Subject: New unmanned helicopter for crop spraying

We build small farm machines and sell them through about thirty dealers. Their customers spray rice and orchard plots too small or too wet for a tractor, and they've asked for an unmanned spraying helicopter. We expect to sell 100 a year.

It must carry 10 litres of spray, put it out within six minutes and cover a swath of about 4 m. It should run for half an hour before it needs refuelling or recharging. Work is outdoors and wet, from 0 to 45 °C, with landings on rough ground.

Two people load it into a van, so it may weigh 23 kg at most without spray and fuel. With the main blades and spray boom off, it has to fit a space 2.5 m long, 0.9 m wide and 1.35 m high. Ready to spray, it must pass a 2.75 m gate with its rotor turned fore and aft.

Safety decides whether dealers will take it. If the radio link or the control supply fails, the drive must stop without help from the flight controls. If the attitude sensing fails, a trained operator must still be able to land by hand.

Dealers do the repairs with hand tools. They stock main blades with a root 12.5 mm thick and an 8 mm bolt, and 7.4 V packs for the controls, so please keep to both. Refuelling and pack changes should need no tools.

Our factory cost should stay under 6,000 euros, without tooling that 100 machines a year can't pay for.

We assemble, paint and wire in our own hall. Firms nearby do castings, welding, machining, gears, sheet and tube work, plastics moulding, composites, printing, woodwork, rubber and circuit boards.

The designer's answer:

**What the brief asks of the machine**

1. **Lift.** I budget 18.5 kg dry, but adding up the pieces gives about 20.9 kg. With 10 kg of spray and 1.5 kg of fuel that makes 32.4 kg. I size for 32 kg, or 314 N; the check against the brief also takes 34.5. A 2.1 m rotor sweeps 3.46 m². Ideal hover power is 314^1.5 / √(2 × 1.225 × 3.46) = 1.9 kW; at 58% efficiency it's 3.3 kW, or 24 N m at 1,300 rpm. A 1.8 m rotor would need 3.8 kW. For a hard landing I take 3 g on one skid, 940 N.

2. **Petrol, because of the half hour.** Main and tail rotors take about 3.5 kW in hover. Half an hour of that is 1.75 kWh, or nearly 10 kg of battery at 180 Wh/kg, which would break the 23 kg limit. A bought 80 cm³ flat twin weighs 3.0 kg and gives 5.5 kW.

**From crank to mast**

3. **An upright crank.** A lying crank would put a bevel pair in the main drive. Upright, it runs parallel to the mast, 102 mm ahead, and one spur pair of 16 and 120 teeth turns 9,750 into 1,300 rpm. Full engine torque is 5500 / 1021 = 5.4 N m, which gives about 39 N m at the mast against 24 in hover. The glass-filled nylon wheel runs on a steel pinion without an oil bath. It has 0.45 mm of backlash cold, because it swells when warm and damp.

4. **Clutch and freewheel.** Centrifugal shoes cross a 0.25 mm gap at 3,500 to 4,000 rpm, so the engine starts and idles with the rotor still. A freewheel sits in the main gear. The tail's take-off is pinned to the mast beyond it, so the tail still turns after the engine stops.

5. **Two flat plates as the frame.** A cast gearbox needs patterns that 100 sets a year hardly repay. Two 3 mm aluminium plates, 70 mm apart, carry milled bearing blocks. Dowels set the gear centres; screws in 4.5 mm holes would let the blocks shift.

**A head that can be landed by hand**

6. **Flybar.** A head without one has fewer pieces but relies on its sensors. The brief wants a hand landing without them, so a 1,040 mm flybar damps the rotor. Mixing arms of 12 and 18 mm give the blades 0.6 of the swashplate's movement and 0.4 of the flybar's.

7. **Blade pull.** A blade of 0.47 kg with its centre 0.59 m out pulls 0.47 × 0.59 × 136² = 5.1 kN; with its grip, about 5.4 kN. A 51100 thrust bearing in each grip takes that at 0.4 of its static rating. The M6 screw that holds it carries 5,400 / 20.1 = 269 MPa; its preload and fatigue are still to be worked out. One 6 mm fitted bolt drives the hub: 39 N m across a 15 mm mast is 2,600 N per shear plane, or 92 MPa.

8. **Routed maple blades.** Moulded composite needs tools and hand lay-up. Maple needs a router, sealing and paint, and a brass bar in the nose brings the balance forward. Aluminium doublers make the root 12.5 mm thick, so the dealers' blades fit the same fork.

9. **Servos.** I estimate the needs as follows; all are to be tested.
   - Swashplate, three servos: 0.25 N m each in hover, against 0.9 rated and 2.5 at stall.
   - Tail: 0.2 N m in hover and 0.38 at full pitch, against 0.4 rated and 1.08 at stall.
   - Throttle: 0.17 N m rated; the carburettor's spring is to be measured.

**Power to the tail**

10. **A shaft in the boom.** A belt would need its tension reset in the field. Stock bevels step up 3 to 1 and then 1.5 to 1, to 5,850 rpm. The 8 × 1 mm aluminium shaft is 1,128 mm long and would whirl near 940 rpm if held only at its ends. Three bearings cut the spans to 282 mm and raise that sixteenfold, far above its 3,900 rpm. The tail shaft lies 1,330 mm behind the mast, which leaves 90 mm between the two rotor discs.

**Heat beside fuel and nylon**

11. **Forced air and distance.** Cylinder heads may reach 220 °C and the silencer 250 °C. A fan on the crank blows through a nylon shroud, and bright sheet baffles guide the air between the fins. The silencer stands on silicone mounts and meets the exhaust pipes in PTFE couplers, which take up its growth. A bright shield stands 9 mm from it and 18 mm from the fuel tank.

**Spray, balance and ground**

12. **One tank under the mast.** Two side tanks could empty unevenly and roll the machine. One tank holds about 10.4 litres up to its shoulder and hangs from the landing arches, its middle 35 mm behind the mast. Fuel and batteries sit in the nose to balance the tail.

13. **Six nozzles on a 2,461 mm boom.** At 0.33 L/min each they empty 10 litres in about five minutes. The channel arms hide the hoses and unbolt for the van.

14. **Bolted tube landing gear.** A welded frame could be scrapped after one bad landing. Here a damaged skid slides down off the legs, with its nylon tees, once two bolts are out.

**Stopping without the flight controls**

15. **A separate stop board.** It has its own receiver and regulator. Its relay must be held in; when its own radio link or the supply fails, it drops and shorts the magneto. If only the flight link fails, the operator stops the engine over this second link. A hand switch does the same.

16. **Wiring and hoses.** The electronics sit in a gasketed box behind the engine. Looms are tied to the frame and boom and enter through rubber seals, and no wire crosses a turning joint. Controls run on 7.4 V and the pump on its own 11.1 V pack. Spray runs in 8 mm push-in hose.

**Making 100 a year**

- Laser-cut sheet, folded where needed: side plates, shield, baffles, tank carrier.
- Milled or turned aluminium and steel: blocks, hubs, grips, rings. Most shapes suit two set-ups and a drill jig.
- Bent, sawn or flattened tube: landing gear, boom, struts.
- Nylon powder printing, without moulds: shroud, fan, avionics box, tees, clips.
- Rotationally moulded polyethylene tanks; canopy halves formed in ASA over a simple tool.
- Bought: engine, starter, carburettor, servos, pump, nozzles, bearings, freewheel, bevels, ball ends, batteries, radios.

**Assembly and service**

1. Build engine, clutch and mast as units and fit them to the left plate.
2. Drive in the left plate's dowels, close the frame with the right plate and drive in its dowels. Screw the engine fast last, as the clutch's pilot bearing centres it.
3. Add shrouds, landing gear, silencer and avionics box.
4. Fill the boom with its shaft, slide it in, set the bevel mesh and clamp it; then build the tail.
5. Fit swashplate, head and links, then nose, spray system, canopy and blades.

Engine and clutch come out with the right plate off; the main gear needs the rotor head off as well.

**Check against the brief**

- 10 litres: met, 10.4.
- Six minutes: to be tested. It's 5.1 at the pump's rated 12 V, but about 5.5 at the pack's 11.1 V and more as it runs down. Below about 10.1 V it's over six, so the pump needs a steady 12 V supply or an earlier pack change.
- 4 m swath: to be tested. The end nozzles lie about 1,210 mm out, beyond the 1,050 mm blade tips, so drift needs watching; if the tip vortices carry their spray off, they must move inward.
- Half an hour: to be tested. Hover should burn about 0.9 kg of the 1.5 kg of fuel. The flight pack gives 3 of its 5 Ah, the pump's 1.5 of 8.
- 0 to 45 °C, wet: to be tested. I estimate the shroud's nylon at 80 °C; the engine must idle to cool before it's stopped. A safety stop doesn't allow that, so the nylon's heat after one has to be measured. The silencer's mounts are rated 250 °C and its couplers 260, no real margin: it must run cooler or they must stand more.
- Rough landings: to be tested. With the centre of mass 14 mm behind the mast, the front arch takes 166/290 of my 3 g case, 538 N × 292 mm. With the skids' 1.5 mm wall that would be 339 MPa on 464 mm³, over the 275 at which 6061-T6 yields. Both arches therefore have a 3 mm wall, which weighs 0.6 kg more: on its 753 mm³ it's 209 MPa. Before release a drop test of the loaded machine on one skid has to bear this out. It must also show that the rubber mounts hold, as the same bending over their 166 mm spacing pulls one with about 950 N. That's 3.4 MPa on its 19 mm waist, and such mounts aren't meant for pull: they need a captive stop, which isn't in the model yet.
- 23 kg dry: to be weighed; estimated 20.9, over my own budget, before the tail guard and whatever balances it. Ballast 500 mm ahead of the mast weighs 2.7 times a guard 1,330 mm behind it, so the 2.1 kg left allow a guard of little over 0.5 kg. At 23 kg dry, or 34.5 with spray and fuel, hovering takes 27 N m of the 39, and a 3 g landing puts 225 MPa on the front arch.
- Van space: met, at 2,148 × 788 mm of 2,500 × 900 with the flybar turned fore and aft, and 1.19 m high of 1.35 with it tipped to its stop. That leaves 352 mm of length for the tail guard.
- Gate: met, 2,461 of 2,750 mm.
- Independent stop: missed in part. Loss of the supply or of the stop link stops the engine, to be tested; loss of the flight link alone needs the operator. Before release the flight receiver needs a switched output of its own in the relay's holding circuit, which drops when its link fails; that, and how long a dropout it may ignore, has to be tested.
- Hand landing: to be tested.
- Blade root and 7.4 V controls: met, with 9.5 + 2 × 1.5 = 12.5 mm, an 8 mm bolt and a 7.4 V pack. Stocked blades may lack the long root bush that backs the bolt across the grip's bore, so their bolts are to be tested, once the bending without it is worked out.
- Refuelling and packs without tools: met; four thumb screws free the canopy.
- Repair with hand tools: to be tested at a dealer's.
- 6,000 euros: not costed; quotes, hours and tooling have to be added up before release. Flat plates, maple blades, printed nylon and stock bevels serve it.

Weak spots, all still open:

- I want the centre of mass within 15 mm of the mast. It lies about 14 mm behind when full, but 31 mm when the fuel is spent; cyclic trim must take up the rest. Whether it can has to be worked out; if not, about 1 kg of ballast 500 mm ahead is needed, out of the 2.1 kg left, and the tail guard may then weigh only about 0.3 kg.
- The pinion's lower bearing, rated 5.1 kN, carries 770 N at full power: (5100/770)³ million turns, or 500 hours, by which dealers must change it.
- The shoes' heat treatment shifts the clutch's engagement, so idle stays under 3,000 rpm and each clutch has to be checked.
- The tail servo has little in hand at full pitch, an estimated 0.38 of 0.4 N m; it needs a stronger type unless the measured load proves clearly lower.
- Nothing guards the tail rotor, which touches the ground at about 24° nose up. Before release it needs a guard that keeps legs out of the disc and meets the ground first, with its weight balanced in the nose. Its shape, its hold on the boom and the load of a tail strike have to be worked out. The model lacks this guard, its balancing weight, the rubber mounts' captive stops and the flight receiver's switched output.

design.py (build123d, millimetres) builds the pieces and their assembly, and ends with product, the parts list, where each made piece names the folder of its shop programs. Its other words: bodies: what moves as one, the first standing still; joins: how the copies of a body hold; joints: a tree, each at 0 in the pose drawn; stops: copies that meet at the end of a range; loops: pins that close a linkage; couples: gears, screws, belts and cables; cables: drawn only; order: each copy with the way it comes from, and how far; show: about six seconds of the product at work; carries: the load of its use; yearly: how many are made in a year; spec: the ratings, loads, sizes and flows of such a product; drives: what moves each axis; tools: tool points with their payload; balances: it walks, flies, swims or balances; harnesses: wires and cables with their ends, holds and runs, cut to length; tolerances: datums, sizes and fits that matter, by piece. Part 1 of 5:

FILE: design.py
"""Unmanned crop spraying helicopter: petrol flat twin, flybar head, shaft-driven tail, belly tank and spray boom.

x points to the aircraft's right, y forward, z up; the mast stands on the z axis.
"""
import functools
import math
from collections import defaultdict, namedtuple
from contextlib import contextmanager, nullcontext

from build123d import *


RIGHT, LEFT = Vector(1, 0, 0), Vector(-1, 0, 0)
FORE, AFT = Vector(0, 1, 0), Vector(0, -1, 0)
UP, DOWN = Vector(0, 0, 1), Vector(0, 0, -1)
SIDES = (1, -1)
CUT = Mode.SUBTRACT

# ---------------------------------------------------------------- standard parts
PITCH = {3: 0.5, 4: 0.7, 5: 0.8, 6: 1.0, 8: 1.25, 10: 1.5}
CLEAR = {3: 3.4, 4: 4.5, 5: 5.5, 6: 6.6}
CAP_HEAD = {3: (5.5, 2.5), 4: (7, 3), 5: (8.5, 4), 6: (10, 5)}  # ISO 4762: head, key
LOCK_NUT = {3: (5.5, 2.4, 4), 4: (7, 3.2, 5), 5: (8, 4.7, 6.2), 6: (10, 5.2, 7), 8: (13, 6.8, 9.2)}  # ISO 10511: flats, hexagon, height
WASHER = {3: (3.2, 7, 0.5), 4: (4.3, 9, 0.8), 5: (5.3, 10, 1), 6: (6.4, 12, 1.6), 8: (8.4, 16, 1.6)}  # ISO 7089
BEARINGS = {  # bore, outside, width
    "608": (8, 22, 7), "685": (5, 11, 5), "686": (6, 13, 5), "688": (8, 16, 5), "6001": (12, 28, 8), "6002": (15, 32, 9),
    "6800": (10, 19, 5), "6807": (35, 47, 7), "6900": (10, 22, 6)}
FITTED = {5: (9, 4, 2.5, 4, 8), 6: (10, 4.5, 3, 5, 9.5), 8: (13, 5.5, 4, 6, 11)}  # ISO 7379 by shank: head, its height, key, thread, its length
THRUSTS = {"51102": (15, 28, 9), "51100": (10, 24, 9), "F6-14": (6, 14, 5)}
FREEWHEEL, INNER_KEY, OUTER_KEY, KEYWAY = (25, 52, 15), (8, 5, 14), (6, 4, 14), 2  # CSK25PP with its DIN 6885-3 keys
SNAP_RING = (33.7, 38.3, 1.5)  # SW35: groove, outside, width
BORE_RING, BORE_GROOVE = (16.1, 19.6, 1), 1.1  # SB19: inside, groove, width; the width of its groove
TIGHT, DOWEL_TIGHT, SQUEEZE = 0.01, 0.02, 0.8  # interference of a bearing's seat, of a dowel, and of rubber
THIN_WALL = 1  # of the small tubes
EDGE_BREAK = 0.3  # the chamfer on the cut edges of side plates, rails, tank carrier and spray arms, which are drawn square
PILOT = 2.3  # for 2.9 mm screws in plastic
BALL_D, BALL_STAND, END_REACH = 8, 6, 18  # rod end: ball, its centre over the seat, centre to the shank's mouth
BUSH_D, BUSH_LONG, BUSH_FLANGE, SHOULDER = 6, 6, 0.75, 7  # a bushed arm has 0.25 of end play on its shoulder screw
SERVO_LONG, SERVO_WIDE, SERVO_MIDDLE, HORN_TOP = 40, 20, -10, 16  # standard servo, measured from its shaft
SERVO_HOLES = [(SERVO_MIDDLE + 24 * i, 5 * j) for i in SIDES for j in SIDES]
HORN, TAIL_HORN, THROTTLE_HORN = 30, 25, 14

# ---------------------------------------------------------------- frame
INSIDE, PLATE = 35, 3  # half the gap between the side plates, their thickness
OUTSIDE = INSIDE + PLATE
KEEL_Z, TRAY_Z, FRAME_TOP = 500, 560, 830
ARCH_Y = (-180, 110)
MID_Y, HALF_BASE = sum(ARCH_Y) / 2, (ARCH_Y[1] - ARCH_Y[0]) / 2
RAIL_X, RAIL_HIGH, RAIL_WIDE, RAIL_WALL, RAIL_LONG, RAIL_BOLT_Z = 96, 40, 25, 2, 320, 526
MOUNT_X, MOUNT_HIGH, MEMBER = 83, 30, 16
STRUT_FOOT, STRUT_HEAD = (-125, RAIL_BOLT_Z), (-15, 790)
STRUT_LONG = math.dist(STRUT_FOOT, STRUT_HEAD)
STRUT_D, STRUT_FLAT, STRUT_END = 22, 22, 11  # a tube with its ends pressed flat
BLOCK, SPACER = 16, 10
UPPER_Z, LOWER_Z, PINION_BLOCK_Z = FRAME_TOP - BLOCK, 666, 760  # undersides of the bearing blocks
UPPER_SCREWS, LOWER_SCREWS, PINION_SCREWS, MOUNT_SCREWS, BRIDGE_SCREWS = (-50, 14), (-16, 16), (-14, 14), (-42, 42), (-8, 8)
PINION_BLOCK, PINION_TOWER, ENGINE_MOUNT, MEMBER_SCREW = 20, 40, 12, 9
DOWEL_Z, OVER_DOWEL = 4, 11.5  # from a block's underside: the dowels that set the main mesh, and the screws beside them
UPPER_DOWELS, LOWER_DOWELS = (-58,), LOWER_SCREWS[1:]
DOWEL_SLIP, DOWEL_POSITION = 3.05, 0.07  # their holes in the side plates, and the zone to which the jigs hold them
BRIDGE, BRIDGE_WIDE = (-94, 861), 30
BOX_SPACERS = [(-123, 545), (-123, 640)]
TRAY_SPACERS = [(y, TRAY_Z - SPACER / 2) for y in (254, 393, 454)]
UPPER_POST, LOWER_POST, FRONT_SPACER = (45, 778), TRAY_SPACERS[1], (175, 690)
SPACERS = [*BOX_SPACERS, *TRAY_SPACERS, UPPER_POST, FRONT_SPACER]
TRAY, TRAY_SCREW_X = 2.5, 16

# ---------------------------------------------------------------- engine and gears
MODULE, PINION_TEETH, MAIN_TEETH, SHIFT, BACKLASH = 1.5, 16, 120, 0.3, 0.15
MAIN_BACKLASH = 0.3  # the nylon wheel's radius grows by 0.35 when warm and damp
CRANK_Y = MODULE * (PINION_TEETH + MAIN_TEETH) / 2
ENGINE_Z, CYLINDER_Z, CRANKCASE, FINS, FIN_ROUND, FIN_SPAN = 555, 602, (62, 76), 66, 14, (46, 118)
STARTER_D, STARTER_DEEP, STARTER_EAR, STARTER_SCREWS = 104, 24, 3, [(26 * i, 51 * j) for i in SIDES for j in SIDES]
STARTER_Z, CORD_Y, CORD_Z, CORD_D, CORD_PULL = ENGINE_Z - ENGINE_MOUNT, 85, 530, 3.5, 700
ENGINE_BOLTS, ENGINE_BOLT_SINK = [(22 * i, 29 * j) for i in SIDES for j in SIDES], 5.5
EXHAUST_X, EXHAUST_FACE, EXHAUST_BOLT, EXHAUST_BOSS, CAN_OUT = 75, 40, 15.5, (40, 34), 52
PIPE_D, PIPE_BORE, HEADER_FLANGE, HEADER_LONG, INLET_LONG, COUPLER_D, COUPLER_LONG = 20, 16, 7, 35, 15, 26, 31
LUG, LUG_Y, LUG_Z, LUG_MOUNT = 3, 222, 553, 10
CAN_LONG, CAN_DEEP, CAN_HIGH, CAN_WALL, CAN_ROUND = 196, 40, 50, 1.5, 4
TAILPIPE_X, TAILPIPE_LONG, TAILPIPE_RAKE, TAILPIPE_YAW = -56, 100, 35, -40
INTAKE_Y, CARB_LONG, CARB_BOLT = 30, 34, 17
THROTTLE_Y = INTAKE_Y - CARB_LONG / 2
FAN_HUB_Z, FAN_Z, SHOE_Z, BELL_Z, PINION_Z = 654, 659, 704, 702, 731
FAN_D, FAN_SCREW_R = 104, 24
FAN_DISC, FAN_VANE, FAN_COVER, FAN_EYE = 3, 20, 1.5, 76
LINER_D, CLUTCH_GAP, SHOE, SHOE_SCREW, SHOE_NECK, SHOE_SLOT, SHOE_SLOT_Y = 58, 0.25, 10, 14, 3, 4.5, 9
GEAR_Z, GEAR_WIDE, GEAR_WEB, GEAR_BOLT_R, PINION_WIDE = 734, 20, 6, 37, 25
GEAR_HUB_Z, GEAR_BORE = GEAR_Z + 1, 62
MAGNET_AT = (22, 79)
FRONT_BEVELS, TAIL_BEVELS = (2, 45, 15, 12), (1, 30, 20, 6)  # stock pairs: module, teeth of wheel and pinion, face
FREEWHEEL_TOP, FREEWHEEL_PIN = GEAR_HUB_Z + FREEWHEEL[2], 9
SHROUD_HALF, SHROUD_OUT, SHROUD_LOW, SHROUD_TOP, SHROUD_WALL = 58, 130, 562, 688, 1.5
SHROUD_EARS = [(CRANK_Y - 68, 655), (CRANK_Y + 70, 655), (CRANK_Y + 70, 572)]
BAFFLE_Z, BAFFLE_GAP = 26, 1.5  # over the cylinder's axis; round the fins
BAFFLE, BAFFLE_BEND, BAFFLE_PLAY, BAFFLE_SCREWS = 1, 1.5, 0.3, [(x, 47 * s) for x in (24, 100) for s in SIDES]
SHROUD_ROUND, SHROUD_SEAM, SHROUD_LEDGE, SHROUD_BOSS = 34, 0.3, 6, 14

# ---------------------------------------------------------------- rotor head
ROTOR_D, FLYBAR_SPAN = 2100, 1040
MAST_D, MAST_FOOT, MAST_TOP = 15, 659, 976
SWASH_Z, WASHOUT_Z, BLADE_Z, FLYBAR_Z = 872, 922, 988, 1045
COLLECTIVE = 4.5  # the middle of -3 to +12 degrees
SWASH_DROP, FIXED_R, TURNING_R = 12, 60, 36  # the fixed ring's balls under the centre; ball circles
SWASH_ARMS, RETAINER_R = (90, 210, 330), 26
GUIDE_Y, GUIDE, GUIDE_HIGH, GUIDE_SLOT, GUIDE_SCREW = -64, 11, 76, 5, 8
SERVO_Z = 795
SIDE_SERVO_Y, FRONT_SERVO_Y, THROTTLE_SERVO_Y = -FIXED_R / 2 - HORN, FIXED_R + HORN, -85
HUB_HALF, HUB_THICK, HUB_END, HUB_LOW, HUB_BOLT = 16, 26, 26, -44, -23
HUB_SLIT, HUB_SLIT_TOP, PINCH_SCREWS = 3.2, -15, [(10 * s, -29.5) for s in SIDES]
DAMPER_D, DAMPER_SQUEEZE = 18, 0.2  # the shim closes the pocket, so the rubber has little room to give
GUIDE_PINS = [(9 * s, -9 * s) for s in SIDES]
SLIDER, SLIDER_HIGH = 26, 14
WASHOUT_SHORT, WASHOUT_LONG, WASHOUT_OUT = 24, 34, 44
MIXER_SHORT, MIXER_LONG, PITCH_ARM_OUT = 12, 18, 34  # 0.6 from the swashplate, 0.4 from the flybar
GRIP_FLAT, BOLT_FLAT, GRIP_SEATS, ARM_SCREWS, BLADE_BOLT = 13.5, 15.2, (29, 69), (39, 46), 121
THRUST_SEAT, THRUST_SPACER = GRIP_SEATS[1] + BEARINGS["6900"][2], 2
SPINDLE_D, SPINDLE_END = 10, THRUST_SEAT + THRUST_SPACER + THRUSTS["51100"][2]
SEESAW_HALF, SEESAW_END, SEESAW_BALL, SEESAW_PLAY, TEETER = 9.25, 45, 36, 0.08, 15
CAGE_HALF, CAGE_INNER, CAGE_END, CAGE_THICK = 31, 46.5, 56, 14
FLYBAR_D, PADDLE_LONG, PADDLE_CHORD, PADDLE_THICK, PADDLE_GRIP = 5, 170, 70, 10, 25
PADDLE_LEAD, PADDLE_WEIGHT_D, PADDLE_WEIGHT_LONG, PADDLE_WEIGHT_Y = -21, 6, 160, -11.5  # from the flybar
ANCHOR, ANCHOR_X = (8, 12, 8), 19
FLYBAR_LONG = FLYBAR_SPAN - 2 * (PADDLE_LONG - PADDLE_GRIP)
BLADE_THICK, DOUBLER, BLADE_LONG = 9.5, 1.5, ROTOR_D / 2 - BLADE_BOLT  # a 12.5 mm root with an 8 mm bolt
# Blade sections: distance from the bolt, leading edge, trailing edge, thickness, aerofoil or flat
BLADE_ROWS = [(-22, -10, 10, BLADE_THICK, False), (-10, -20, 20, BLADE_THICK, False), (70, -20, 20, BLADE_THICK, False),
              (150, -24, 56, BLADE_THICK, True), (BLADE_LONG - 60, -24, 56, BLADE_THICK, True), (BLADE_LONG, -4, 52, 6, True)]
WEIGHT, WEIGHT_LONG, WEIGHT_AT, WEIGHT_PINS = 6, 350, Vector(BLADE_LONG - 240, -12, -0.7), (-140, 140)
FLYBAR_THREAD, ROD_D, ROD_THREAD = PADDLE_GRIP + 6, 3, 11
RODS = {"Servo rod": 47, "Pitch rod": 102, "Cage rod": 113, "Seesaw rod": 36, "Radius rod": 33,
        "Tail link rod": 22, "Throttle rod": 80, "Tail pushrod": 891}

# ---------------------------------------------------------------- tail
BOOM_Z, BOOM_D, BOOM_WALL, BOOM_FRONT, TAIL_Y, TAIL_ROTOR_D = 700, 42, 1, -75, -1330, 380
BOOM_REAR = TAIL_Y + 39
BOOM_LONG = BOOM_FRONT - BOOM_REAR
PLUG_FLANGE, PLUG_LONG, PLUG_SCREW = 3, 30, 17  # the retaining screw from the tube's end
STUB_OUT, STUB_IN, STUB_PINS, GEAR_SPACER = 27, 44, (17, -38), 12  # from the plug's face
SHAFT_D, TAIL_SHAFT_D, SHAFT_GAP, SHAFT_PIN = 8, 8, 47, 9
SHAFT_LONG = BOOM_LONG + 2 * (PLUG_FLANGE - SHAFT_GAP)
CLAMP_Y, CLAMP_THICK, CLAMP_BOLT = (BOOM_FRONT - PLUG_SCREW, -121), 12, 26
CASE_HALF, CASE_HIGH, CASE_FRONT, CASE_LONG, CASE_PLATE, CASE_BOSS, CASE_SPIGOT = 25, 24, 46, 29, 3, 6, 1.5
CASE_SCREWS = [(35, 19.5), (35, -19.5), (-18, 0)]  # from the tail shaft
BRACKET_SCREW, BRACKET_Y, BRACKET = 19, 41.5, 6
TAIL_HUB_X, TAIL_YOKE_X, TAIL_RING_X, TAIL_SHAFT_ENDS = -96, -60, -43.5, (-104, 30)
TAIL_PITCH, TAIL_BOLT, TAIL_BALL = 7.5, 44, (14, -14)  # the middle of -10 to +25 degrees
RING_LEG, CRANK_OUT = 19, 18
TAIL_SERVO_X, PUSHROD_X, PUSHROD_Z, ROD_EYE_X = -38, -2, 657, -5
TAIL_SEATS, TAIL_THRUST_SEAT, TAIL_HUB_END = (10, 15), 20, 26
TAIL_BLADE_LONG, TAIL_THICK, TAIL_DOUBLER = TAIL_ROTOR_D / 2 - TAIL_BOLT, 5, 1
TAIL_BLADE_ROWS = [(-11, -5, 5, TAIL_THICK, False), (-6, -10, 10, TAIL_THICK, False), (18, -10, 10, TAIL_THICK, False),
                   (38, -12, 31, TAIL_THICK, True), (TAIL_BLADE_LONG, -11, 28, 4.6, True)]
BRACE_Y, BRACE_D, BRACE_EAR, BRACE_NECK, EAR_DROP, CLIP_EAR = -762, 12, 11, 20, 28, 4
BRACE_FOOT, BRACE_HEAD = Vector(RAIL_X + 2, ARCH_Y[0], RAIL_BOLT_Z), Vector(BRACE_EAR + 2, BRACE_Y, BOOM_Z - EAR_DROP)
BRACE_LONG = (BRACE_HEAD - BRACE_FOOT).length - 2 * BRACE_NECK
BRACE_SPLAY = math.degrees(math.asin((BRACE_FOOT - BRACE_HEAD).normalized().X))
FIN_CLIPS, ROD_CLIPS, FIN = (-1235, -1145), (-1005, -640), 3
HOUSING_Y, HOUSING_WIDE, HOUSING_LONG, CRADLE_DEEP, HOOD_HIGH = -392, 104, 86, 28, 24
HOUSING_SCREWS = [(27 * i, 36 * j) for i in SIDES for j in SIDES]
GYRO_Y, COMPASS_Y, PAD_HIGH = -255, -505, 24

# ---------------------------------------------------------------- landing gear
TUBE_D, TUBE_WALL, ARCH_WALL, BEND_R = 22, 1.5, 3, 66  # the arches take the bending of a hard landing
SKID_X, SKID_Z, SHOULDER_X, ARCH_Z, LEG_GAP = 375, 14.5, 245, 430, 16
SKID_HEEL, SKID_KNEE, TOE_LONG, TOE_ANGLE = -252, 262, 66, 35
LEG = Vector(SHOULDER_X - SKID_X, 0, ARCH_Z - SKID_Z).normalized()  # up the right leg
TEE_BOLT, KNUCKLE_UP = 36, 250  # along the leg from the skid's middle
SADDLE_HIGH, SADDLE_WIDE, SADDLE_SCREW, CAP_EAR = 24, 16, 16.5, 7

# ---------------------------------------------------------------- spray system
SPRAY_SPAN, DROOP, ARM_START, ARM_WIDE, ARM_HIGH, ARM_WALL = 2460, 1.5, 26, 20, 35, 1.2
KNUCKLE = Vector(SKID_X, ARCH_Y[1], SKID_Z) + LEG * KNUCKLE_UP
ARM_LONG = round(SPRAY_SPAN / 2 - KNUCKLE.X - ARM_START)
ARM_TOP, ARM_BOLTS, ARM_BOLT_DROP = 13, (10, 38), 14
NOZZLE_PITCH = 355
NOZZLES = [ARM_LONG - 18 - NOZZLE_PITCH * k for k in (2, 1, 0)]
CENTRE_D, CENTRE_BOLT = 20, 36
CENTRE_LONG = round(2 * (KNUCKLE.X - 24))
TANK_LONG, TANK_WIDE, TANK_LOW, TANK_TOP, TANK_TAPER, TANK_WALL = 336, 266, 82, 240, 28, 3
TANK_ROUND = 22
TANK_PARTING = -TANK_ROUND
SPINE_WIDE, SPINE_LONG, SPINE_TOP = 68, 250, 290
CARRIER_TOP, CARRIER_HIGH, CARRIER_HALF, CARRIER_WALL = 300, 54, 38, 2.5
TANK_PINS, TANK_PIN_Z = (-80, 80), 268
FILLER_AT, SUCTION_AT, DRAIN_AT = (-78, -112), (-72, 95), (-60, -95)  # from the tank's middle
PUMP_Y, PUMP_FEET = -72, [(27 * i, 18 * j) for i in SIDES for j in SIDES]

# ---------------------------------------------------------------- nose
FUEL_TANK, FUEL_Y, FUEL_ROUND = (150, 123, 130), 323.5, 18
FUEL_FILLER_AT, FUEL_PICKUP_AT = (26, 0), (-45, -25)
FUEL_STRAP_X = -20
SHIELD, SHIELD_WIDE, SHIELD_HIGH, SHIELD_BACK, SHIELD_TOE, SHIELD_BEND = 1, 150, 100, 10, 5, 1.5
PUMP_PACK, PUMP_PACK_Y = (140, 45, 45), 423.5
FLIGHT_PACK, FLIGHT_PACK_Y = (105, 35, 36), 479.5
STRAP_WIDE, STRAP = 20, 1.2

# ---------------------------------------------------------------- avionics box
BOX_FRONT, BOX_REAR, BOX_LOW, BOX_TOP, BOX_HALF, BOX_WALL = -135, -345, 528, 658, 58, 2
BOX_Y, BOX_LONG = (BOX_FRONT + BOX_REAR) / 2, BOX_FRONT - BOX_REAR
LID, LID_MIDDLE, BOX_LIP, GASKET, GASKET_GAP = 1.5, 20, 2, 3, 2
LID_SCREWS = [(51 * s, y) for s in SIDES for y in (-98, LID_MIDDLE, 98)]
SEAL, SEAL_HIGH, SEAL_DROP = 8, 13, 6.5  # the cable seals in the rim: thick, high, their holes under the rim
SEALS = {  # width; each bundle's place across it, and its diameter
    "Front seal": (58, {"left": (-22, 4.8), "pump": (-10, 4.5), "power": (1, 6.8), "magneto": (12, 3.8), "right": (22, 4.1)}),
    "Side seal": (24, {"boom": (-5, 5), "gyro": (5, 2.2)})}
SIDE_SEAL_Y, MASTER_SWITCH = -41, (-58, 560)
DECK_Z, DECK, DECK_SCREWS = 596, 1.5, [(30 * i, 93 * j) for i in SIDES for j in SIDES]
STANDOFF, BOARD, GROMMET_LIP, SWITCH_Z = 8, 1.6, 2, 626
EYELET_D, EYELET_TOP = 5.6, 4
BOARDS = {  # width, length, middle from the box's middle
    "Flight board": (90, 70, (0, 48)), "Pump board": (50, 46, (-27, -14)), "Stop board": (50, 46, (27, -14))}

# ---------------------------------------------------------------- canopy
# y; heights of keel, chine and crown; half width; fullness over and under the chine
CANOPY_ROWS = [
    (-40, 484, 690, 866, 128, 1.7, 2.7), (30, 484, 686, 868, 136, 1.7, 2.7), (100, 484, 680, 869, 142, 1.65, 2.7),
    (160, 484, 673, 867, 144, 1.6, 2.7), (215, 484, 665, 842, 144, 1.65, 2.7), (270, 484, 656, 814, 140, 1.8, 2.6),
    (330, 485, 646, 794, 131, 1.95, 2.5), (390, 486, 635, 768, 117, 2, 2.4), (450, 491, 623, 732, 98, 2, 2.3),
    (505, 506, 612, 692, 76, 2, 2.2), (553, 528, 602, 655, 54, 2, 2.1), (591, 550, 594, 623, 34, 2, 2),
    (616, 568, 589, 603, 18, 2, 2), (628, 579, 587, 594, 8, 2, 2)]
CANOPY_WALL, GLUE_LINE = 1.5, 0.2
CANOPY_EDGE = [(83, 920), (80, 856), (28, 838)]  # the rear edge from the side, notched for the swashplate
CANOPY_ARCH = [(-20, 722), (85, 684), (180, 607), (222, 535), (205, 470)]
UPPER_SEAT_X, LOWER_SEAT_X = 84, 88  # the dimples that sit on the posts


# ================================================================ features
Bore = namedtuple("Bore", "kind d at along depth through")


def drill(d, at, along, depth, through=True):
    return Bore("drill", d, Vector(at), Vector(along), depth, through)


def ream(d, at, along, depth, through=True):
    return Bore("ream", d, Vector(at), Vector(along), depth, through)


def tap(d, at, along, depth, through=False):
    return Bore("tap", d, Vector(at), Vector(along), depth, through)


def seat(d, at, along, depth, through=False):
    """A bored seat with a flat shoulder and a lead-in, N7 for a bearing of that size."""
    return Bore("seat", d - TIGHT, Vector(at), Vector(along), depth, through)


def ring_groove(d, at, along, wide):
    """A snap ring's groove in the wall of a seat."""
    return Bore("groove", d, Vector(at), Vector(along), wide, True)


def pilot_of(bore):
    """Diameter and depth of the drilled hole under a thread or a reamed hole."""
    if bore.kind == "tap":
        return bore.d - PITCH[bore.d], bore.depth + 2 * PITCH[bore.d]
    if bore.kind == "ream":
        return bore.d - 0.2, bore.depth + 0.5
    return bore.d, bore.depth


def drilled(blank, bores):
    """The blank with its table of holes; blind holes end in the drill's point."""
    tools = []
    for bore in bores:
        plane = Plane(bore.at, z_dir=bore.along)
        tools.append(Solid.make_cylinder(bore.d / 2, bore.depth, plane))
        if bore.kind == "seat":
            tools.append(Solid.make_cone(bore.d / 2 + 0.3, bore.d / 2 - 0.3, 0.6, plane))
        elif not bore.through:
            d, depth = pilot_of(bore)
            tools.append(Solid.make_cylinder(d / 2, depth, plane))
            tools.append(Solid.make_cone(d / 2, 0, 0.3 * d, plane.offset(depth)))
    with BuildPart() as piece:
        add(blank)
        add(tools, mode=CUT)
    part = piece.part
    part.blank, part.bores = blank, bores
    return part


def rounded_path(points, closed=True):
    """Lines through (point, radius) corners, each rounded by its radius."""
    marks = []
    for k, (here, radius) in enumerate(points):
        if not radius:
            marks.append([here])
            continue
        back, on = ((points[(k + step) % len(points)][0] - here).normalized() for step in (-1, 1))
        half = math.radians(back.get_angle(on)) / 2
        crest = here + (back + on).normalized() * (radius / math.sin(half) - radius)
        marks.append([here + back * (radius / math.tan(half)), crest, here + on * (radius / math.tan(half))])
    edges = []
    for k, mark in enumerate(marks):
        if len(mark) == 3:
            edges.append(Edge.make_three_point_arc(*mark))
        following = marks[(k + 1) % len(marks)][0]
        if (closed or k + 1 < len(marks)) and (following - mark[-1]).length > 1e-6:
            edges.append(Edge.make_line(mark[-1], following))
    return Wire(edges)


def outline(corners):
    """A flat face through corners (u, v) or (u, v, radius)."""
    return Face(rounded_path([(Vector(*c[:2]), c[2] if len(c) > 2 else 0) for c in corners]))


def oblong(u0, u1, v0, v1, radius=0):
    return [(u0, v0, radius), (u1, v0, radius), (u1, v1, radius), (u0, v1, radius)]


def centred(wide, high, radius=0, at=(0, 0)):
    return oblong(at[0] - wide / 2, at[0] + wide / 2, at[1] - high / 2, at[1] + high / 2, radius)


def both_sides(half):
    """An outline from its right half."""
    return [*half, *((-c[0], *c[1:]) for c in reversed(half))]


SKETCH_PLANES = {"Z": (Plane.XY, UP), "X": (Plane.YZ, RIGHT), "Y": (Plane.XZ, FORE)}


def pad(corners, start, end, along="Z", mode=Mode.ADD):
    """Extrudes an outline, drawn in x y, y z or x z, from start to end along Z, X or Y."""
    plane, way = SKETCH_PLANES[along]
    sketch = corners if isinstance(corners, Face) else outline(corners)
    extrude(Pos(way * start) * (plane * sketch), end - start, dir=way, mode=mode)


def boss(d, at, along, long, mode=Mode.ADD):
    add(Solid.make_cylinder(d / 2, long, Plane(Vector(at), z_dir=along)), mode=mode)


def turned(profile, axis=Axis.Z):
    """Revolves a profile of (diameter, position) corners."""
    corners = [Vector(d / 2, 0, s) if axis == Axis.Z else Vector(s, d / 2, 0) for d, s in profile]
    revolve(Face(Wire.make_polygon(corners)), axis)


def ring_profile(bore, outside, long, start=0):
    return [(bore, start), (outside, start), (outside, start + long), (bore, start + long)]


def turned_piece(profile):
    with BuildPart() as piece:
        turned(profile)
    return piece.part


def bent_tube(corners, wall=TUBE_WALL):
    """Landing gear tube along its corners."""
    path = rounded_path([(c, BEND_R * (0 < k < len(corners) - 1)) for k, c in enumerate(corners)], closed=False)
    with BuildPart() as tube:
        with BuildSketch(Plane(corners[0], z_dir=corners[1] - corners[0])):
            Circle(TUBE_D / 2)
            Circle(TUBE_D / 2 - wall, mode=CUT)
        sweep(path=path)
    return tube.part


def polar(radius, degrees, z=0):
    return Vector(radius * math.cos(math.radians(degrees)), radius * math.sin(math.radians(degrees)), z)


def tooth_flank(module, teeth, shift, backlash=BACKLASH):
    """(radius, half the tooth's angle) from root to tip of a 20 degree involute tooth."""
    def involute(angle):
        return math.tan(angle) - angle

    pressure, pitch_r = math.radians(20), module * teeth / 2
    base, root, tip = pitch_r * math.cos(pressure), pitch_r + module * (shift - 1.25), pitch_r + module * (shift + 1)
    half = (module * (math.pi / 2 + 2 * shift * math.tan(pressure)) - backlash) / (2 * pitch_r) + involute(pressure)
    radii = (root, pitch_r + module * shift, tip)
    return [(r, math.degrees(half - involute(math.acos(min(base / r, 1))))) for r in radii]


def spur_outline(teeth, shift, backlash):
    flank, edges = tooth_flank(MODULE, teeth, shift, backlash), []
    for k in range(teeth):
        middle = 360 * k / teeth
        rising, falling = ([polar(r, middle + s * half) for r, half in flank] for s in (-1, 1))
        following = polar(flank[0][0], middle + 360 / teeth - flank[0][1])
        edges += [Edge.make_three_point_arc(*rising), Edge.make_line(rising[2], falling[2]),
                  Edge.make_three_point_arc(*falling[::-1]), Edge.make_line(falling[0], following)]
    return Face(Wire(edges))


class Bevel:
    """A straight bevel gear with its apex at the origin and its back toward +z."""

    def __init__(self, module, teeth, mate, face, hub, back, pin):
        """hub: its diameter; back: the mounting distance; pin: the cross hole's distance from the back."""
        self.module, self.teeth, self.angle = module, teeth, math.atan2(teeth, mate)
        self.hub, self.back, self.pin_z = hub, back, back - pin
        self.cone = module * math.hypot(teeth, mate) / 2
        self.toe = 1 - face / self.cone

    def point(self, share, high, across=0):
        """The point high over the pitch cone at the heel, drawn in to a share of its distance from the apex."""
        sin, cos = math.sin(self.angle), math.cos(self.angle)
        return Vector(self.cone * sin + high * cos, across, self.cone * cos - high * sin) * share

    def corner(self, share, modules):
        point = self.point(share, modules * self.module)
        return 2 * point.X, point.Z

    def gap_flank(self):
        """(height, half the gap's width) at the heel, from root to tip."""
        virtual = self.teeth / math.cos(self.angle)
        points = [polar(r, 180 / virtual - half) for r, half in tooth_flank(self.module, virtual, 0)]
        return [(p.X - self.module * virtual / 2, p.Y) for p in points]

    def cut_gaps(self):
        flank, sections = self.gap_flank(), []
        for share in (self.toe - 1 / self.cone, 1 + 1 / self.cone):
            left, right = ([self.point(share, high, s * half) for high, half in flank] for s in SIDES)
            over = [self.point(share, 1.6 * self.module, s * flank[2][1]) for s in SIDES]
            lid = Wire.make_polygon([left[2], *over, right[2]], close=False)
            sections.append(Wire([Edge.make_three_point_arc(*left), *lid.edges(),
                                  Edge.make_three_point_arc(*right[::-1]), Edge.make_line(right[0], left[0])]))
        gap = Solid.make_loft(sections, ruled=True)
        add([Rot(Z=360 * k / self.teeth) * gap for k in range(self.teeth)], mode=CUT)


def bevel_pair(module, teeth, mate, face, wheel, pinion):
    return Bevel(module, teeth, mate, face, *wheel), Bevel(module, mate, teeth, face, *pinion)


CROWN, TAKE_OFF = bevel_pair(*FRONT_BEVELS, wheel=(40, 33, 6), pinion=(22, 60, STUB_PINS[0] - GEAR_SPACER))
TAIL_WHEEL, TAIL_PINION = bevel_pair(*TAIL_BEVELS, wheel=(20, 24, STUB_PINS[0] - GEAR_SPACER), pinion=(16, 23, 3.5))


def blade_section(x, lead, trail, thick, foil):
    """A flat root section, or a symmetric NACA section with a 0.8 mm land at both edges."""
    top = []
    for k in range(13):
        share = (k / 12) ** 2
        naca = 2.969 * share ** 0.5 - 1.26 * share - 3.516 * share ** 2 + 2.843 * share ** 3 - 1.036 * share ** 4
        top.append(Vector(x, lead + (trail - lead) * share, 0.4 + (thick / 2 - 0.42) * naca if foil else thick / 2))
    under = [Vector(p.X, p.Y, -p.Z) for p in reversed(top)]
    skins = [Edge.make_spline(skin) if foil else Edge.make_line(skin[0], skin[-1]) for skin in (top, under)]
    return Wire([skins[0], Edge.make_line(top[-1], under[0]), skins[1], Edge.make_line(under[-1], top[0])])


def side_taps(ys, z):
    """M4 threads in both faces that lie on the side plates."""
    return [tap(4, (s * INSIDE, y, z), LEFT * s, 11.5) for s in SIDES for y in ys]


def side_dowels(ys):
    return [ream(3 - DOWEL_TIGHT, (s * INSIDE, y, DOWEL_Z), LEFT * s, 7, through=False) for s in SIDES for y in ys]


def pin_holes(d, shaft, heights):
    """Reamed holes across a shaft that stands on the z axis."""
    return [ream(d, (shaft / 2, 0, z), LEFT, shaft) for z in heights]


def board_holes(name):
    wide, long, _ = BOARDS[name]
    return [(i * (wide / 2 - 4), j * (long / 2 - 4)) for i in SIDES for j in SIDES]


def axis(at, along, x_dir=None):
    """A place whose z axis points along a direction."""
    return Location(Plane(Vector(at), x_dir=x_dir, z_dir=along))


# Servo flanges: z along the shaft, x away from the case
SIDE_SERVOS = [axis((s * OUTSIDE, SIDE_SERVO_Y, SERVO_Z), RIGHT * s, FORE) for s in SIDES]
FRONT_SERVO = axis((-INSIDE, FRONT_SERVO_Y, SERVO_Z), RIGHT, AFT)
THROTTLE_SERVO = axis((-INSIDE, THROTTLE_SERVO_Y, CYLINDER_Z), RIGHT, UP)
TAIL_SERVO = axis((TAIL_SERVO_X, SERVO_MIDDLE, PUSHROD_Z + BALL_STAND + HORN_TOP - BOOM_Z), DOWN, AFT)  # in its cradle
BLOCK_SCREWS = [
    *((y, UPPER_Z + BLOCK / 2) for y in UPPER_SCREWS),
    *((y, LOWER_Z + OVER_DOWEL) for y in LOWER_SCREWS),
    *((CRANK_Y + y, PINION_BLOCK_Z + OVER_DOWEL) for y in PINION_SCREWS),
    *((CRANK_Y + y, ENGINE_Z - ENGINE_MOUNT / 2) for y in MOUNT_SCREWS),
    *((BRIDGE[0] + y, BRIDGE[1]) for y in BRIDGE_SCREWS),
    *((y, KEEL_Z + MEMBER_SCREW) for y in ARCH_Y),
    *((y, BOOM_Z - CLAMP_BOLT) for y in CLAMP_Y)]
BLOCK_DOWELS = [*(("Upper block", y, UPPER_Z + DOWEL_Z) for y in UPPER_DOWELS), *(("Lower block", y, LOWER_Z + DOWEL_Z) for y in LOWER_DOWELS),
                *(("Pinion block", CRANK_Y + y, PINION_BLOCK_Z + DOWEL_Z) for y in PINION_SCREWS)]


# ================================================================ frame
@functools.cache
def make_side_plate():
    """Drawn in the aircraft's y and z, from the mast's axis and the keel."""
    edge = [(-195, KEEL_Z, 4), (215, KEEL_Z, 60), (330, 528, 60), (464, 540, 6), (464, TRAY_Z, 3), (186, TRAY_Z, 8),
            (186, 705, 30), (136, 816, 12), (60, FRAME_TOP, 30), (-66, FRAME_TOP, 4), (-76, 868, 4), (-111, 868, 6),
            (-130, 745, 30), (-130, 524, 3), (-195, 524, 6)]
    gear_slot = both_sides([(44, 704, 5), (44, 731, 5), (89, 731, 5), (89, 757, 5)])
    windows = [oblong(CRANK_Y - 61, CRANK_Y + 61, 558, 692, 8), oblong(-50, 24, 566, 640, 12), gear_slot,
               oblong(-105, -35, 514, 546, 10), oblong(-20, 45, 514, 546, 10), oblong(4, 32, 770, 806, 8),
               oblong(CRANK_Y - 41, CRANK_Y + 41, STARTER_Z - STARTER_DEEP - 1, STARTER_Z + 1, 4),
               oblong(-78, -32, 654, 690, 10), [(105, 708, 6), (165, 708, 6), (146, 752, 6), (105, 752, 6)],
               [(160, 514, 8), (215, 514, 8), (240, 522, 6), (240, 546, 8), (160, 546, 8)], oblong(275, 375, 540, 550, 5)]
    holes = [*BLOCK_SCREWS, *SPACERS, STRUT_HEAD, (LUG_Y, LUG_Z), *((y, BOOM_Z + CLAMP_BOLT) for y in CLAMP_Y)]
    threads = list(SHROUD_EARS)
    for servo in (SIDE_SERVOS[0], FRONT_SERVO, THROTTLE_SERVO):
        corners = centred(SERVO_LONG + 0.6, SERVO_WIDE + 0.6, at=(SERVO_MIDDLE, 0))
        windows.append([(*tuple((servo * Pos(u, v)).position)[1:], 1) for u, v, _ in corners])
        threads += [tuple((servo * Pos(u, v)).position)[1:] for u, v in SERVO_HOLES]
    with BuildPart() as plate:
        with BuildSketch():
            with Locations((0, -KEEL_Z)):
                add(outline(edge))
                add([outline(window) for window in windows], mode=CUT)
        extrude(amount=PLATE)
    return drilled(plate.part, [*(drill(CLEAR[4], (y, z - KEEL_Z, 0), UP, PLATE) for y, z in holes),
                                drill(12.2, (MASTER_SWITCH[0], MASTER_SWITCH[1] - KEEL_Z, 0), UP, PLATE),
                                *(ream(DOWEL_SLIP, (y, z - KEEL_Z, 0), UP, PLATE) for _, y, z in BLOCK_DOWELS),
                                *(tap(3, (y, z - KEEL_Z, 0), UP, PLATE, through=True) for y, z in threads)])


def mast_seats():
    _, outside, wide = BEARINGS["6002"]
    return [seat(outside, (0, 0, BLOCK), DOWN, wide)]


@functools.cache
def make_upper_block():
    with BuildPart() as block:
        pad(both_sides([(INSIDE, GUIDE_Y), (INSIDE, -42), (20, -36, 6), (20, 0, 6), (INSIDE, 6), (INSIDE, 22)]), 0, BLOCK)
        pad(oblong(-13, 13, -50, -23, 6), 0, BLOCK, mode=CUT)
        boss(26, (0, 0, 0), UP, BLOCK, CUT)
    guide = [tap(3, (s * GUIDE_SCREW, GUIDE_Y, BLOCK / 2), FORE, 10.5) for s in SIDES]
    return drilled(block.part, [*mast_seats(), *side_taps(UPPER_SCREWS, BLOCK / 2), *side_dowels(UPPER_DOWELS), *guide])


@functools.cache
def make_lower_block():
    with BuildPart() as block:
        pad(both_sides([(INSIDE, -22), (INSIDE, -10), (22, -7, 5.5), (22, 7, 5.5), (INSIDE, 10), (INSIDE, 22)]), 0, BLOCK)
        boss(22, (0, 0, 0), UP, BLOCK, CUT)
    thrust = seat(THRUSTS["51102"][1], (0, 0, 0), UP, MAST_FOOT + THRUSTS["51102"][2] - LOWER_Z)
    return drilled(block.part, [*mast_seats(), thrust, *side_taps(LOWER_SCREWS, OVER_DOWEL), *side_dowels(LOWER_DOWELS)])


@functools.cache
def make_pinion_block():
    """With its bearings 33 apart, the lower one carries 470 N in hover and 770 at full power: 2,100 and 500 hours."""
    with BuildPart() as block:
        pad([(-INSIDE, -20), (8, -20, 6), (15, -30, 3), (INSIDE, -30), (INSIDE, -8), (18, -7, 5.5), (18, 7, 5.5), (INSIDE, 8),
             (INSIDE, 20), (-INSIDE, 20), (-INSIDE, 8), (-18, 7, 5.5), (-18, -7, 5.5), (-INSIDE, -8)], 0, PINION_BLOCK)
        boss(30, (0, 0, 0), UP, PINION_TOWER)
        boss(19, (0, 0, 0), UP, PINION_TOWER, CUT)
        boss(24, (0, 0, 0), UP, BEARINGS["6001"][2] + 1, CUT)
    sensor = tap(5, (MAGNET_AT[0], MAGNET_AT[1] - CRANK_Y, PINION_BLOCK), DOWN, PINION_BLOCK, through=True)
    seats = [seat(BEARINGS[size][1], (0, 0, z), way, BEARINGS[size][2]) for size, z, way in (("6900", PINION_TOWER, DOWN), ("6001", 0, UP))]
    return drilled(block.part, [*seats, sensor, *side_taps(PINION_SCREWS, OVER_DOWEL), *side_dowels(PINION_SCREWS)])


@functools.cache
def make_engine_mount():
    with BuildPart() as mount:
        pad(both_sides([(10, -36, 6), (21, -56, 2), (INSIDE, -56), (INSIDE, 56), (21, 56, 2), (10, 36, 6)]), 0, ENGINE_MOUNT)
        boss(54, (0, 0, 0), UP, ENGINE_MOUNT, CUT)
        for x, y in ENGINE_BOLTS:
            boss(10, (x, y, 0), UP, ENGINE_BOLT_SINK, CUT)
    bolts = [drill(CLEAR[5], (x, y, ENGINE_MOUNT), DOWN, ENGINE_MOUNT) for x, y in ENGINE_BOLTS]
    starter = [tap(4, (x, y, ENGINE_MOUNT), DOWN, ENGINE_MOUNT, through=True) for x, y in STARTER_SCREWS]
    return drilled(mount.part, [*bolts, *starter, *side_taps(MOUNT_SCREWS, ENGINE_MOUNT / 2)])


@functools.cache
def make_cross_member():
    half = [(RAIL_X, -MEMBER, 3), (RAIL_X, 0), (70, 0), (64, -6, 6), (INSIDE, -6, 5.5), (INSIDE, 16), (19, 16), (15, -6, 6)]
    with BuildPart() as member:
        pad(both_sides(half), -MEMBER / 2, MEMBER / 2, "Y")
    feet = [drill(CLEAR[6], (s * MOUNT_X, 0, 0), DOWN, MEMBER) for s in SIDES]
    return drilled(member.part, [*feet, *side_taps([0], MEMBER_SCREW)])


@functools.cache
def make_frame_spacer():
    with BuildPart() as bar:
        Box(2 * INSIDE, SPACER, SPACER)
    tray = [tap(4, (s * TRAY_SCREW_X, 0, SPACER / 2), DOWN, SPACER, through=True) for s in SIDES]
    return drilled(bar.part, [*side_taps([0], 0), *tray])


@functools.cache
def make_top_bridge():
    with BuildPart() as bar:
        Box(2 * INSIDE, BRIDGE_WIDE, SPACER)
    return drilled(bar.part, side_taps(BRIDGE_SCREWS, 0))


@functools.cache
def make_side_rail():
    """An angle with its corner on the y axis; it has the holes of both sides, so that one rail serves for either."""
    with BuildPart() as rail:
        pad([(0, 0), (RAIL_WIDE, 0), (RAIL_WIDE, RAIL_WALL), (RAIL_WALL, RAIL_WALL), (RAIL_WALL, RAIL_HIGH), (0, RAIL_HIGH)],
            -RAIL_LONG / 2, RAIL_LONG / 2, "Y")
    feet = [drill(CLEAR[6], (RAIL_X - MOUNT_X, s * HALF_BASE, 0), UP, RAIL_WALL) for s in SIDES]
    bolts = [drill(CLEAR[4], (0, s * y, RAIL_BOLT_Z - KEEL_Z), RIGHT, RAIL_WALL) for s in SIDES for y in (HALF_BASE, MID_Y - STRUT_FOOT[0])]
    return drilled(rail.part, [*feet, *bolts, drill(8.2, (0, CORD_Y - MID_Y, CORD_Z - KEEL_Z), RIGHT, RAIL_WALL)])


GUIDE_FLANGE, GUIDE_THREAD, HANDLE_NOSE = 7, (8, 8.2), 8
CORD_GUIDE_PROFILE = [(5, -10), (6.4, -10), (8, -9.2), (8, 0), (16, 0), (16, GUIDE_FLANGE - 1), (14, GUIDE_FLANGE),
                      (9.5, GUIDE_FLANGE), (HANDLE_NOSE + 0.2, GUIDE_FLANGE - 0.7), (HANDLE_NOSE + 0.2, 2.5), (5, 0.5)]


@functools.cache
def make_cord_guide():
    """Leads the starter's cord through the left rail; the handle's nose rests in its mouth"""
    return turned_piece(CORD_GUIDE_PROFILE)


@functools.cache
def make_frame_strut():
    """Lies along x from its lower bolt; the ends are pressed to one side, so that the tube stands clear of the main gear."""
    wide, start = math.pi * (STRUT_D - THIN_WALL) / 2 + THIN_WALL, STRUT_FLAT - STRUT_END
    with BuildPart() as strut:
        pad(centred(wide, 2 * THIN_WALL, 0.9 * THIN_WALL, (0, THIN_WALL)), -STRUT_END, start, "X")
        for inset, mode in ((0, Mode.ADD), (THIN_WALL, CUT)):
            flat, full = 2 * (THIN_WALL - 0.95 * inset), STRUT_D - 2 * inset
            tube = centred(full, full, full / 2 - 0.01, (0, STRUT_D / 2))
            sections = [(start, centred(wide - 2 * inset, flat, 0.45 * flat, (0, THIN_WALL))), (start + 1.2 * STRUT_D, tube), (STRUT_LONG / 2, tube)]
            loft([Plane.YZ.offset(x) * outline(corners) for x, corners in sections], ruled=True, mode=mode)
        mirror(about=Plane.YZ.offset(STRUT_LONG / 2))
    drains = [drill(3, (x, 0, 0), UP, 2 * THIN_WALL) for x in (42, STRUT_LONG - 42)]
    return drilled(strut.part, [*drains, *(drill(CLEAR[4], (x, 0, 0), UP, 2 * THIN_WALL) for x in (0, STRUT_LONG))])


def post_profile(long):
    """A post with an M4 stud; its far end is tapped M4."""
    return [(0, -12), (3, -12), (4, -11.5), (4, 0), (9, 0), (9, long - 0.5), (8, long), (0, long)]


POST_THREAD = (4, 10.8)
POSTS = {"Strut post": RAIL_X - OUTSIDE, "Upper canopy post": UPPER_SEAT_X - GROMMET_LIP - OUTSIDE,
         "Lower canopy post": LOWER_SEAT_X - GROMMET_LIP - OUTSIDE}


def post(name):
    return drilled(turned_piece(post_profile(POSTS[name])), [tap(4, (0, 0, POSTS[name]), DOWN, 11)])


@functools.cache
def make_strut_post():
    return post("Strut post")


@functools.cache
def make_upper_canopy_post():
    return post("Upper canopy post")


@functools.cache
def make_lower_canopy_post():
    return post("Lower canopy post")


# Size, the strap's x, y, and the height and corner radius of the nest's rim
STRAPPED = [(FUEL_TANK, FUEL_STRAP_X, FUEL_Y, 22, FUEL_ROUND), (PUMP_PACK, 0, PUMP_PACK_Y, 12, 0.5), (FLIGHT_PACK, 0, FLIGHT_PACK_Y, 12, 0.5)]


@functools.cache
def make_nose_tray():
    """Carries the fuel tank and both batteries; drawn from the tank's middle"""
    with BuildPart() as tray:
        pad(both_sides([(40, -77, 8), (78, -66, 8), (78, 126, 8), (56, 138, 8), (56, 180, 6)]), 0, TRAY)
        for (wide, long, _), x, y, rim, corner in STRAPPED:
            pad(centred(wide + 4.4, long + 4.4, corner + 2, (0, y - FUEL_Y)), TRAY, TRAY + rim)
            pad(centred(wide + 0.4, long + 0.4, corner, (0, y - FUEL_Y)), TRAY, TRAY + rim, mode=CUT)
            for s in SIDES:
                pad(centred(STRAP_WIDE + 1, 3.6, 0, (x, y - FUEL_Y + s * (long + STRAP) / 2)), 0, TRAY + rim, mode=CUT)
        for window in (oblong(-2, 28, -38, 38, 8), *(centred(14, 76, 6, (s * 45, 0)) for s in SIDES)):
            pad(window, 0, TRAY, mode=CUT)
    return drilled(tray.part, [drill(CLEAR[4], (s * TRAY_SCREW_X, y - FUEL_Y, 0), UP, TRAY) for y, _ in TRAY_SPACERS for s in SIDES])


@functools.cache
def make_heat_shield():
    """Bright sheet between the silencer and the fuel tank, on the tray's rear screws"""
    back = -SHIELD_BACK - SHIELD
    with BuildPart() as shield:
        pad([(SHIELD_TOE, 0), (SHIELD_TOE, SHIELD), (-SHIELD_BACK, SHIELD, SHIELD_BEND), (-SHIELD_BACK, SHIELD_HIGH), (back, SHIELD_HIGH),
             (back, 0, SHIELD_BEND + SHIELD)], -SHIELD_WIDE / 2, SHIELD_WIDE / 2, "X")
        fillet(shield.edges().filter_by(Axis.Y).group_by(Axis.Z)[-1], 10)
    return drilled(shield.part, [drill(CLEAR[4], (s * TRAY_SCREW_X, 0, 0), UP, SHIELD) for s in SIDES])


# ================================================================ cooling, clutch and exhaust
KEY_WIDE, KEY_TOP, KEY_LONG = 4, 7.8, 26
PILOT_D, PILOT_SEAT, PILOT_Z = BEARINGS["608"][0], BEARINGS["608"][1] - TIGHT, SHOE_Z - 0.5 - BEARINGS["608"][2]
FAN_HUB_PROFILE = [(13, 0), (56, 0), (56, 5), (38, 5), (38, 49.5), (37, 50), (22.6, 50), (PILOT_SEAT, 49.7),
                   (PILOT_SEAT, PILOT_Z - FAN_HUB_Z), (19, PILOT_Z - FAN_HUB_Z), (19, KEY_LONG), (12, KEY_LONG), (12, 0.5)]


@functools.cache
def make_fan_hub():
    """Its pilot bearing takes the pinion's spigot, and so centres the bell on the shoe."""
    with BuildPart() as hub:
        turned(FAN_HUB_PROFILE)
        pad(oblong(0, KEY_TOP, -KEY_WIDE / 2, KEY_WIDE / 2), 0, KEY_LONG, mode=CUT)
    fan = [tap(3, polar(FAN_SCREW_R, a), UP, FAN_Z - FAN_HUB_Z, through=True) for a in range(45, 360, 90)]
    return drilled(hub.part, [*fan, *(tap(4, (s * SHOE_SCREW, 0, SHOE_Z - FAN_HUB_Z), DOWN, 12) for s in SIDES)])


@functools.cache
def make_cooling_fan():
    """A cover ring ties the vanes' tops together, so that they don't splay at speed."""
    with BuildPart() as fan:
        turned(ring_profile(38.4, FAN_D, FAN_DISC))
        with BuildSketch(Plane.XY.offset(FAN_DISC)):
            with PolarLocations(41, 14):
                Rectangle(21, 2, rotation=-30)
        extrude(amount=FAN_VANE)
        turned(ring_profile(FAN_EYE, FAN_D, FAN_COVER, FAN_DISC + FAN_VANE))
    return drilled(fan.part, [drill(CLEAR[3], polar(FAN_SCREW_R, a), UP, FAN_DISC) for a in range(45, 360, 90)])


@functools.cache
def make_clutch_shoe():
    """Two leading shoes on spring-tempered necks, drawn at rest. They close the gap at 3,500 to 4,000 rpm, and grip with 21 N m at 9,750."""
    rim = LINER_D / 2 - CLUTCH_GAP
    bend = rim - SHOE_NECK - SHOE_SLOT / 2
    knee = math.degrees(math.asin(SHOE_SLOT_Y / bend))
    with BuildPart() as shoe:
        with BuildSketch():
            Circle(rim)
            for turn in (0, 180):
                SlotArc(Edge.make_circle(bend, start_angle=turn + 8, end_angle=turn + knee), SHOE_SLOT, mode=CUT)
                add(outline(oblong(-rim, polar(bend, knee).X, SHOE_SLOT_Y - SHOE_SLOT / 2, SHOE_SLOT_Y + SHOE_SLOT / 2)), rotation=turn, mode=CUT)
        extrude(amount=SHOE)
    return drilled(shoe.part, [drill(PILOT_D + 1, (0, 0, SHOE), DOWN, SHOE), *(drill(4.1, (s * SHOE_SCREW, 0, SHOE), DOWN, SHOE) for s in SIDES)])


LINER_PROFILE = ring_profile(LINER_D, 61.9, 14)

BELL_PROFILE = [(63, 0), (66, 0), (66, 19), (64, 20), (24, 20), (24, 29), (12, 29), (12, 25.5), (10, 25.5), (10, 17), (62, 17), (62, 0.5)]
PINION_THREAD, SPIGOT_END = (10, -11.5, -3.6), PILOT_Z - PINION_Z  # the drive tightens the bell
JOURNAL = (PINION_BLOCK_Z - PINION_Z, PINION_BLOCK_Z + PINION_TOWER - PINION_Z + 0.2)  # with 0.2 of end play
SPIGOT_SLIP = 0.02  # f7: the spigot slides into the pilot bearing by hand, and floats there
PINION_SEATS = [(PILOT_D - SPIGOT_SLIP, SPIGOT_END, PINION_THREAD[1]), (12, JOURNAL[0], JOURNAL[1] - 8), (10, JOURNAL[1] - 8, JOURNAL[1])]
PINION_TIP = MODULE * (PINION_TEETH + 2 + 2 * SHIFT)


def pinion_profile(stock=0):
    """With grinding stock on its three bearing seats, or without."""
    spigot, lower, upper = (d + stock for d, _, _ in PINION_SEATS)
    (size, start, _), (foot, top), waist = PINION_THREAD, JOURNAL, PINION_SEATS[1][2]
    return [(0, SPIGOT_END), (7, SPIGOT_END), (spigot, SPIGOT_END + 0.5), (spigot, start), (size, start + 1), (size, -2), (11.98, -2), (11.98, 0),
            (PINION_TIP, 0), (PINION_TIP, PINION_WIDE), (16, PINION_WIDE), (16, foot), (lower, foot), (lower, waist), (upper, waist),
            (upper, top - 0.5), (9, top), (0, top)]


@functools.cache
def make_clutch_liner():
    return turned_piece(LINER_PROFILE)


@functools.cache
def make_clutch_bell():
    return turned_piece(BELL_PROFILE)


@functools.cache
def make_pinion():
    with BuildPart() as pinion:
        turned(pinion_profile())
        pad(centred(40, 40), 0, PINION_WIDE, mode=CUT)
        pad(spur_outline(PINION_TEETH, SHIFT, BACKLASH), 0, PINION_WIDE)
    return drilled(pinion.part, [tap(6, (0, 0, JOURNAL[1]), DOWN, 13)])


def shroud_plan(inset):
    return oblong(-60, SHROUD_OUT - inset, inset - SHROUD_HALF, SHROUD_HALF - inset, SHROUD_ROUND - inset)


def shroud_form(inset):
    with BuildPart() as form:
        pad(shroud_plan(inset), SHROUD_LOW - CYLINDER_Z - inset, SHROUD_TOP - CYLINDER_Z - inset)
        fillet(form.edges().group_by(Axis.Z)[-1], 8 - inset)
        slope = [(62, 120), (62, 87 - inset), (SHROUD_OUT + 1, 38 - inset), (SHROUD_OUT + 1, 120)]
        pad([(x - inset / 2, z) for x, z in slope], -70, 70, "Y", CUT)
    return form.part


def shroud_ledge(outer):
    """Carries the baffle, with its bosses in the fan's cool air."""
    with BuildPart() as ledge:
        pad(shroud_plan(0), BAFFLE_Z, BAFFLE_Z + SHROUD_WALL)
        pad(shroud_plan(SHROUD_LEDGE), BAFFLE_Z, BAFFLE_Z + SHROUD_WALL, mode=CUT)
        for x, y in BAFFLE_SCREWS:
            pad(centred(8, 20, 3.5, (x, y + math.copysign(6, y))), BAFFLE_Z, BAFFLE_Z + SHROUD_BOSS)
        add(outer, mode=Mode.INTERSECT)
    return ledge.part


@functools.cache
def make_right_shroud():
    """Leads the fan's air down through one cylinder's fins."""
    outer, inner = shroud_form(0), shroud_form(SHROUD_WALL)
    ledge = shroud_ledge(shroud_form(SHROUD_WALL / 2))
    with BuildPart() as shroud:
        add(outer)
        for y, z in SHROUD_EARS:
            pad(centred(24, 12, 4, (math.copysign(abs(y - CRANK_Y) - 6, y - CRANK_Y), z - CYLINDER_Z)), OUTSIDE, OUTSIDE + 3, "X")
        add(inner, mode=CUT)
        add(ledge)
        pad(centred(300, 300), -70, SHROUD_SEAM, "X", CUT)
        boss(FAN_EYE, (0, 0, 60), UP, 40, CUT)
        boss(24, (110, 0, 0), RIGHT, 30, CUT)
        pad(oblong(-20, 20, -50, 18, 4), -70, -50, "Y", CUT)
        boss(EXHAUST_BOSS[0] + 6, (EXHAUST_X, 45, 0), FORE, 20, CUT)
    ears = [drill(CLEAR[3], (OUTSIDE, y - CRANK_Y, z - CYLINDER_Z), RIGHT, 3) for y, z in SHROUD_EARS]
    return drilled(shroud.part, ears + [drill(PILOT, (x, y, BAFFLE_Z), UP, SHROUD_BOSS) for x, y in BAFFLE_SCREWS])


@functools.cache
def make_left_shroud():
    return mirror(make_right_shroud(), Plane.YZ)


JACKET_HALF, JACKET_ROUND = FINS / 2 + BAFFLE_GAP, FIN_ROUND + BAFFLE_GAP
JACKET_SPAN = (CRANKCASE[0] / 2 + BAFFLE_GAP, SHROUD_OUT - SHROUD_LEDGE)
BAFFLE_ROOT, BAFFLE_NOTCH = JACKET_HALF + BAFFLE + BAFFLE_BEND, CRANKCASE[1] / 2 + BAFFLE_GAP
BAFFLE_PLAN = shroud_plan(SHROUD_WALL + BAFFLE_PLAY)
BAFFLE_OUTLET = oblong(FIN_SPAN[0] + 2, FIN_SPAN[1] - 2, -15, 15, 3)
BAFFLE_SLOT = centred(2 * (EXHAUST_X + BAFFLE_GAP) + EXHAUST_BOSS[0], EXHAUST_BOSS[1] + 2 * BAFFLE_GAP, 7)


@functools.cache
def make_right_baffle():
    """A bright sheet jacket close round the fins. It leaves the air no way down but between them, and keeps their heat off the nylon"""
    outer, under = JACKET_HALF + BAFFLE, BAFFLE_Z - BAFFLE
    with BuildPart() as baffle:
        pad(both_sides([(outer, -outer, JACKET_ROUND + BAFFLE), (outer, under, BAFFLE_BEND), (SHROUD_HALF, under), (SHROUD_HALF, BAFFLE_Z),
                        (JACKET_HALF, BAFFLE_Z, BAFFLE_BEND + BAFFLE), (JACKET_HALF, -JACKET_HALF, JACKET_ROUND)]), SHROUD_SEAM, JACKET_SPAN[1], "X")
        pad(BAFFLE_PLAN, -outer, BAFFLE_Z, mode=Mode.INTERSECT)
        pad(oblong(0, JACKET_SPAN[0], -BAFFLE_NOTCH, BAFFLE_NOTCH), -outer, BAFFLE_Z, mode=CUT)  # for the crankcase
        pad(BAFFLE_SLOT, 0, EXHAUST_FACE, "Y", CUT)  # it slides over the exhaust boss
        pad(BAFFLE_OUTLET, -outer, 0, mode=CUT)
    return drilled(baffle.part, [drill(CLEAR[3], (x, y, under), UP, BAFFLE) for x, y in BAFFLE_SCREWS])


@functools.cache
def make_left_baffle():
    return mirror(make_right_baffle(), Plane.YZ)


@functools.cache
def make_silencer_can():
    """Box tube; its rear wall lies at y = 0."""
    with BuildPart() as can:
        pad(centred(CAN_DEEP, CAN_HIGH, CAN_ROUND, (CAN_DEEP / 2, 0)), -CAN_LONG / 2, CAN_LONG / 2, "X")
        pad(centred(CAN_DEEP - 2 * CAN_WALL, CAN_HIGH - 2 * CAN_WALL, CAN_ROUND - CAN_WALL, (CAN_DEEP / 2, 0)), -CAN_LONG / 2, CAN_LONG / 2, "X", CUT)
    ports = [drill(PIPE_BORE, (s * EXHAUST_X, 0, 0), FORE, CAN_WALL) for s in SIDES]
    return drilled(can.part, [*ports, drill(19, (TAILPIPE_X, CAN_DEEP / 2, -CAN_HIGH / 2), UP, CAN_WALL)])


@functools.cache
def make_silencer_end():
    with BuildPart() as end:
        pad(centred(CAN_DEEP, CAN_HIGH, CAN_ROUND), 0, CAN_WALL)
    return end.part
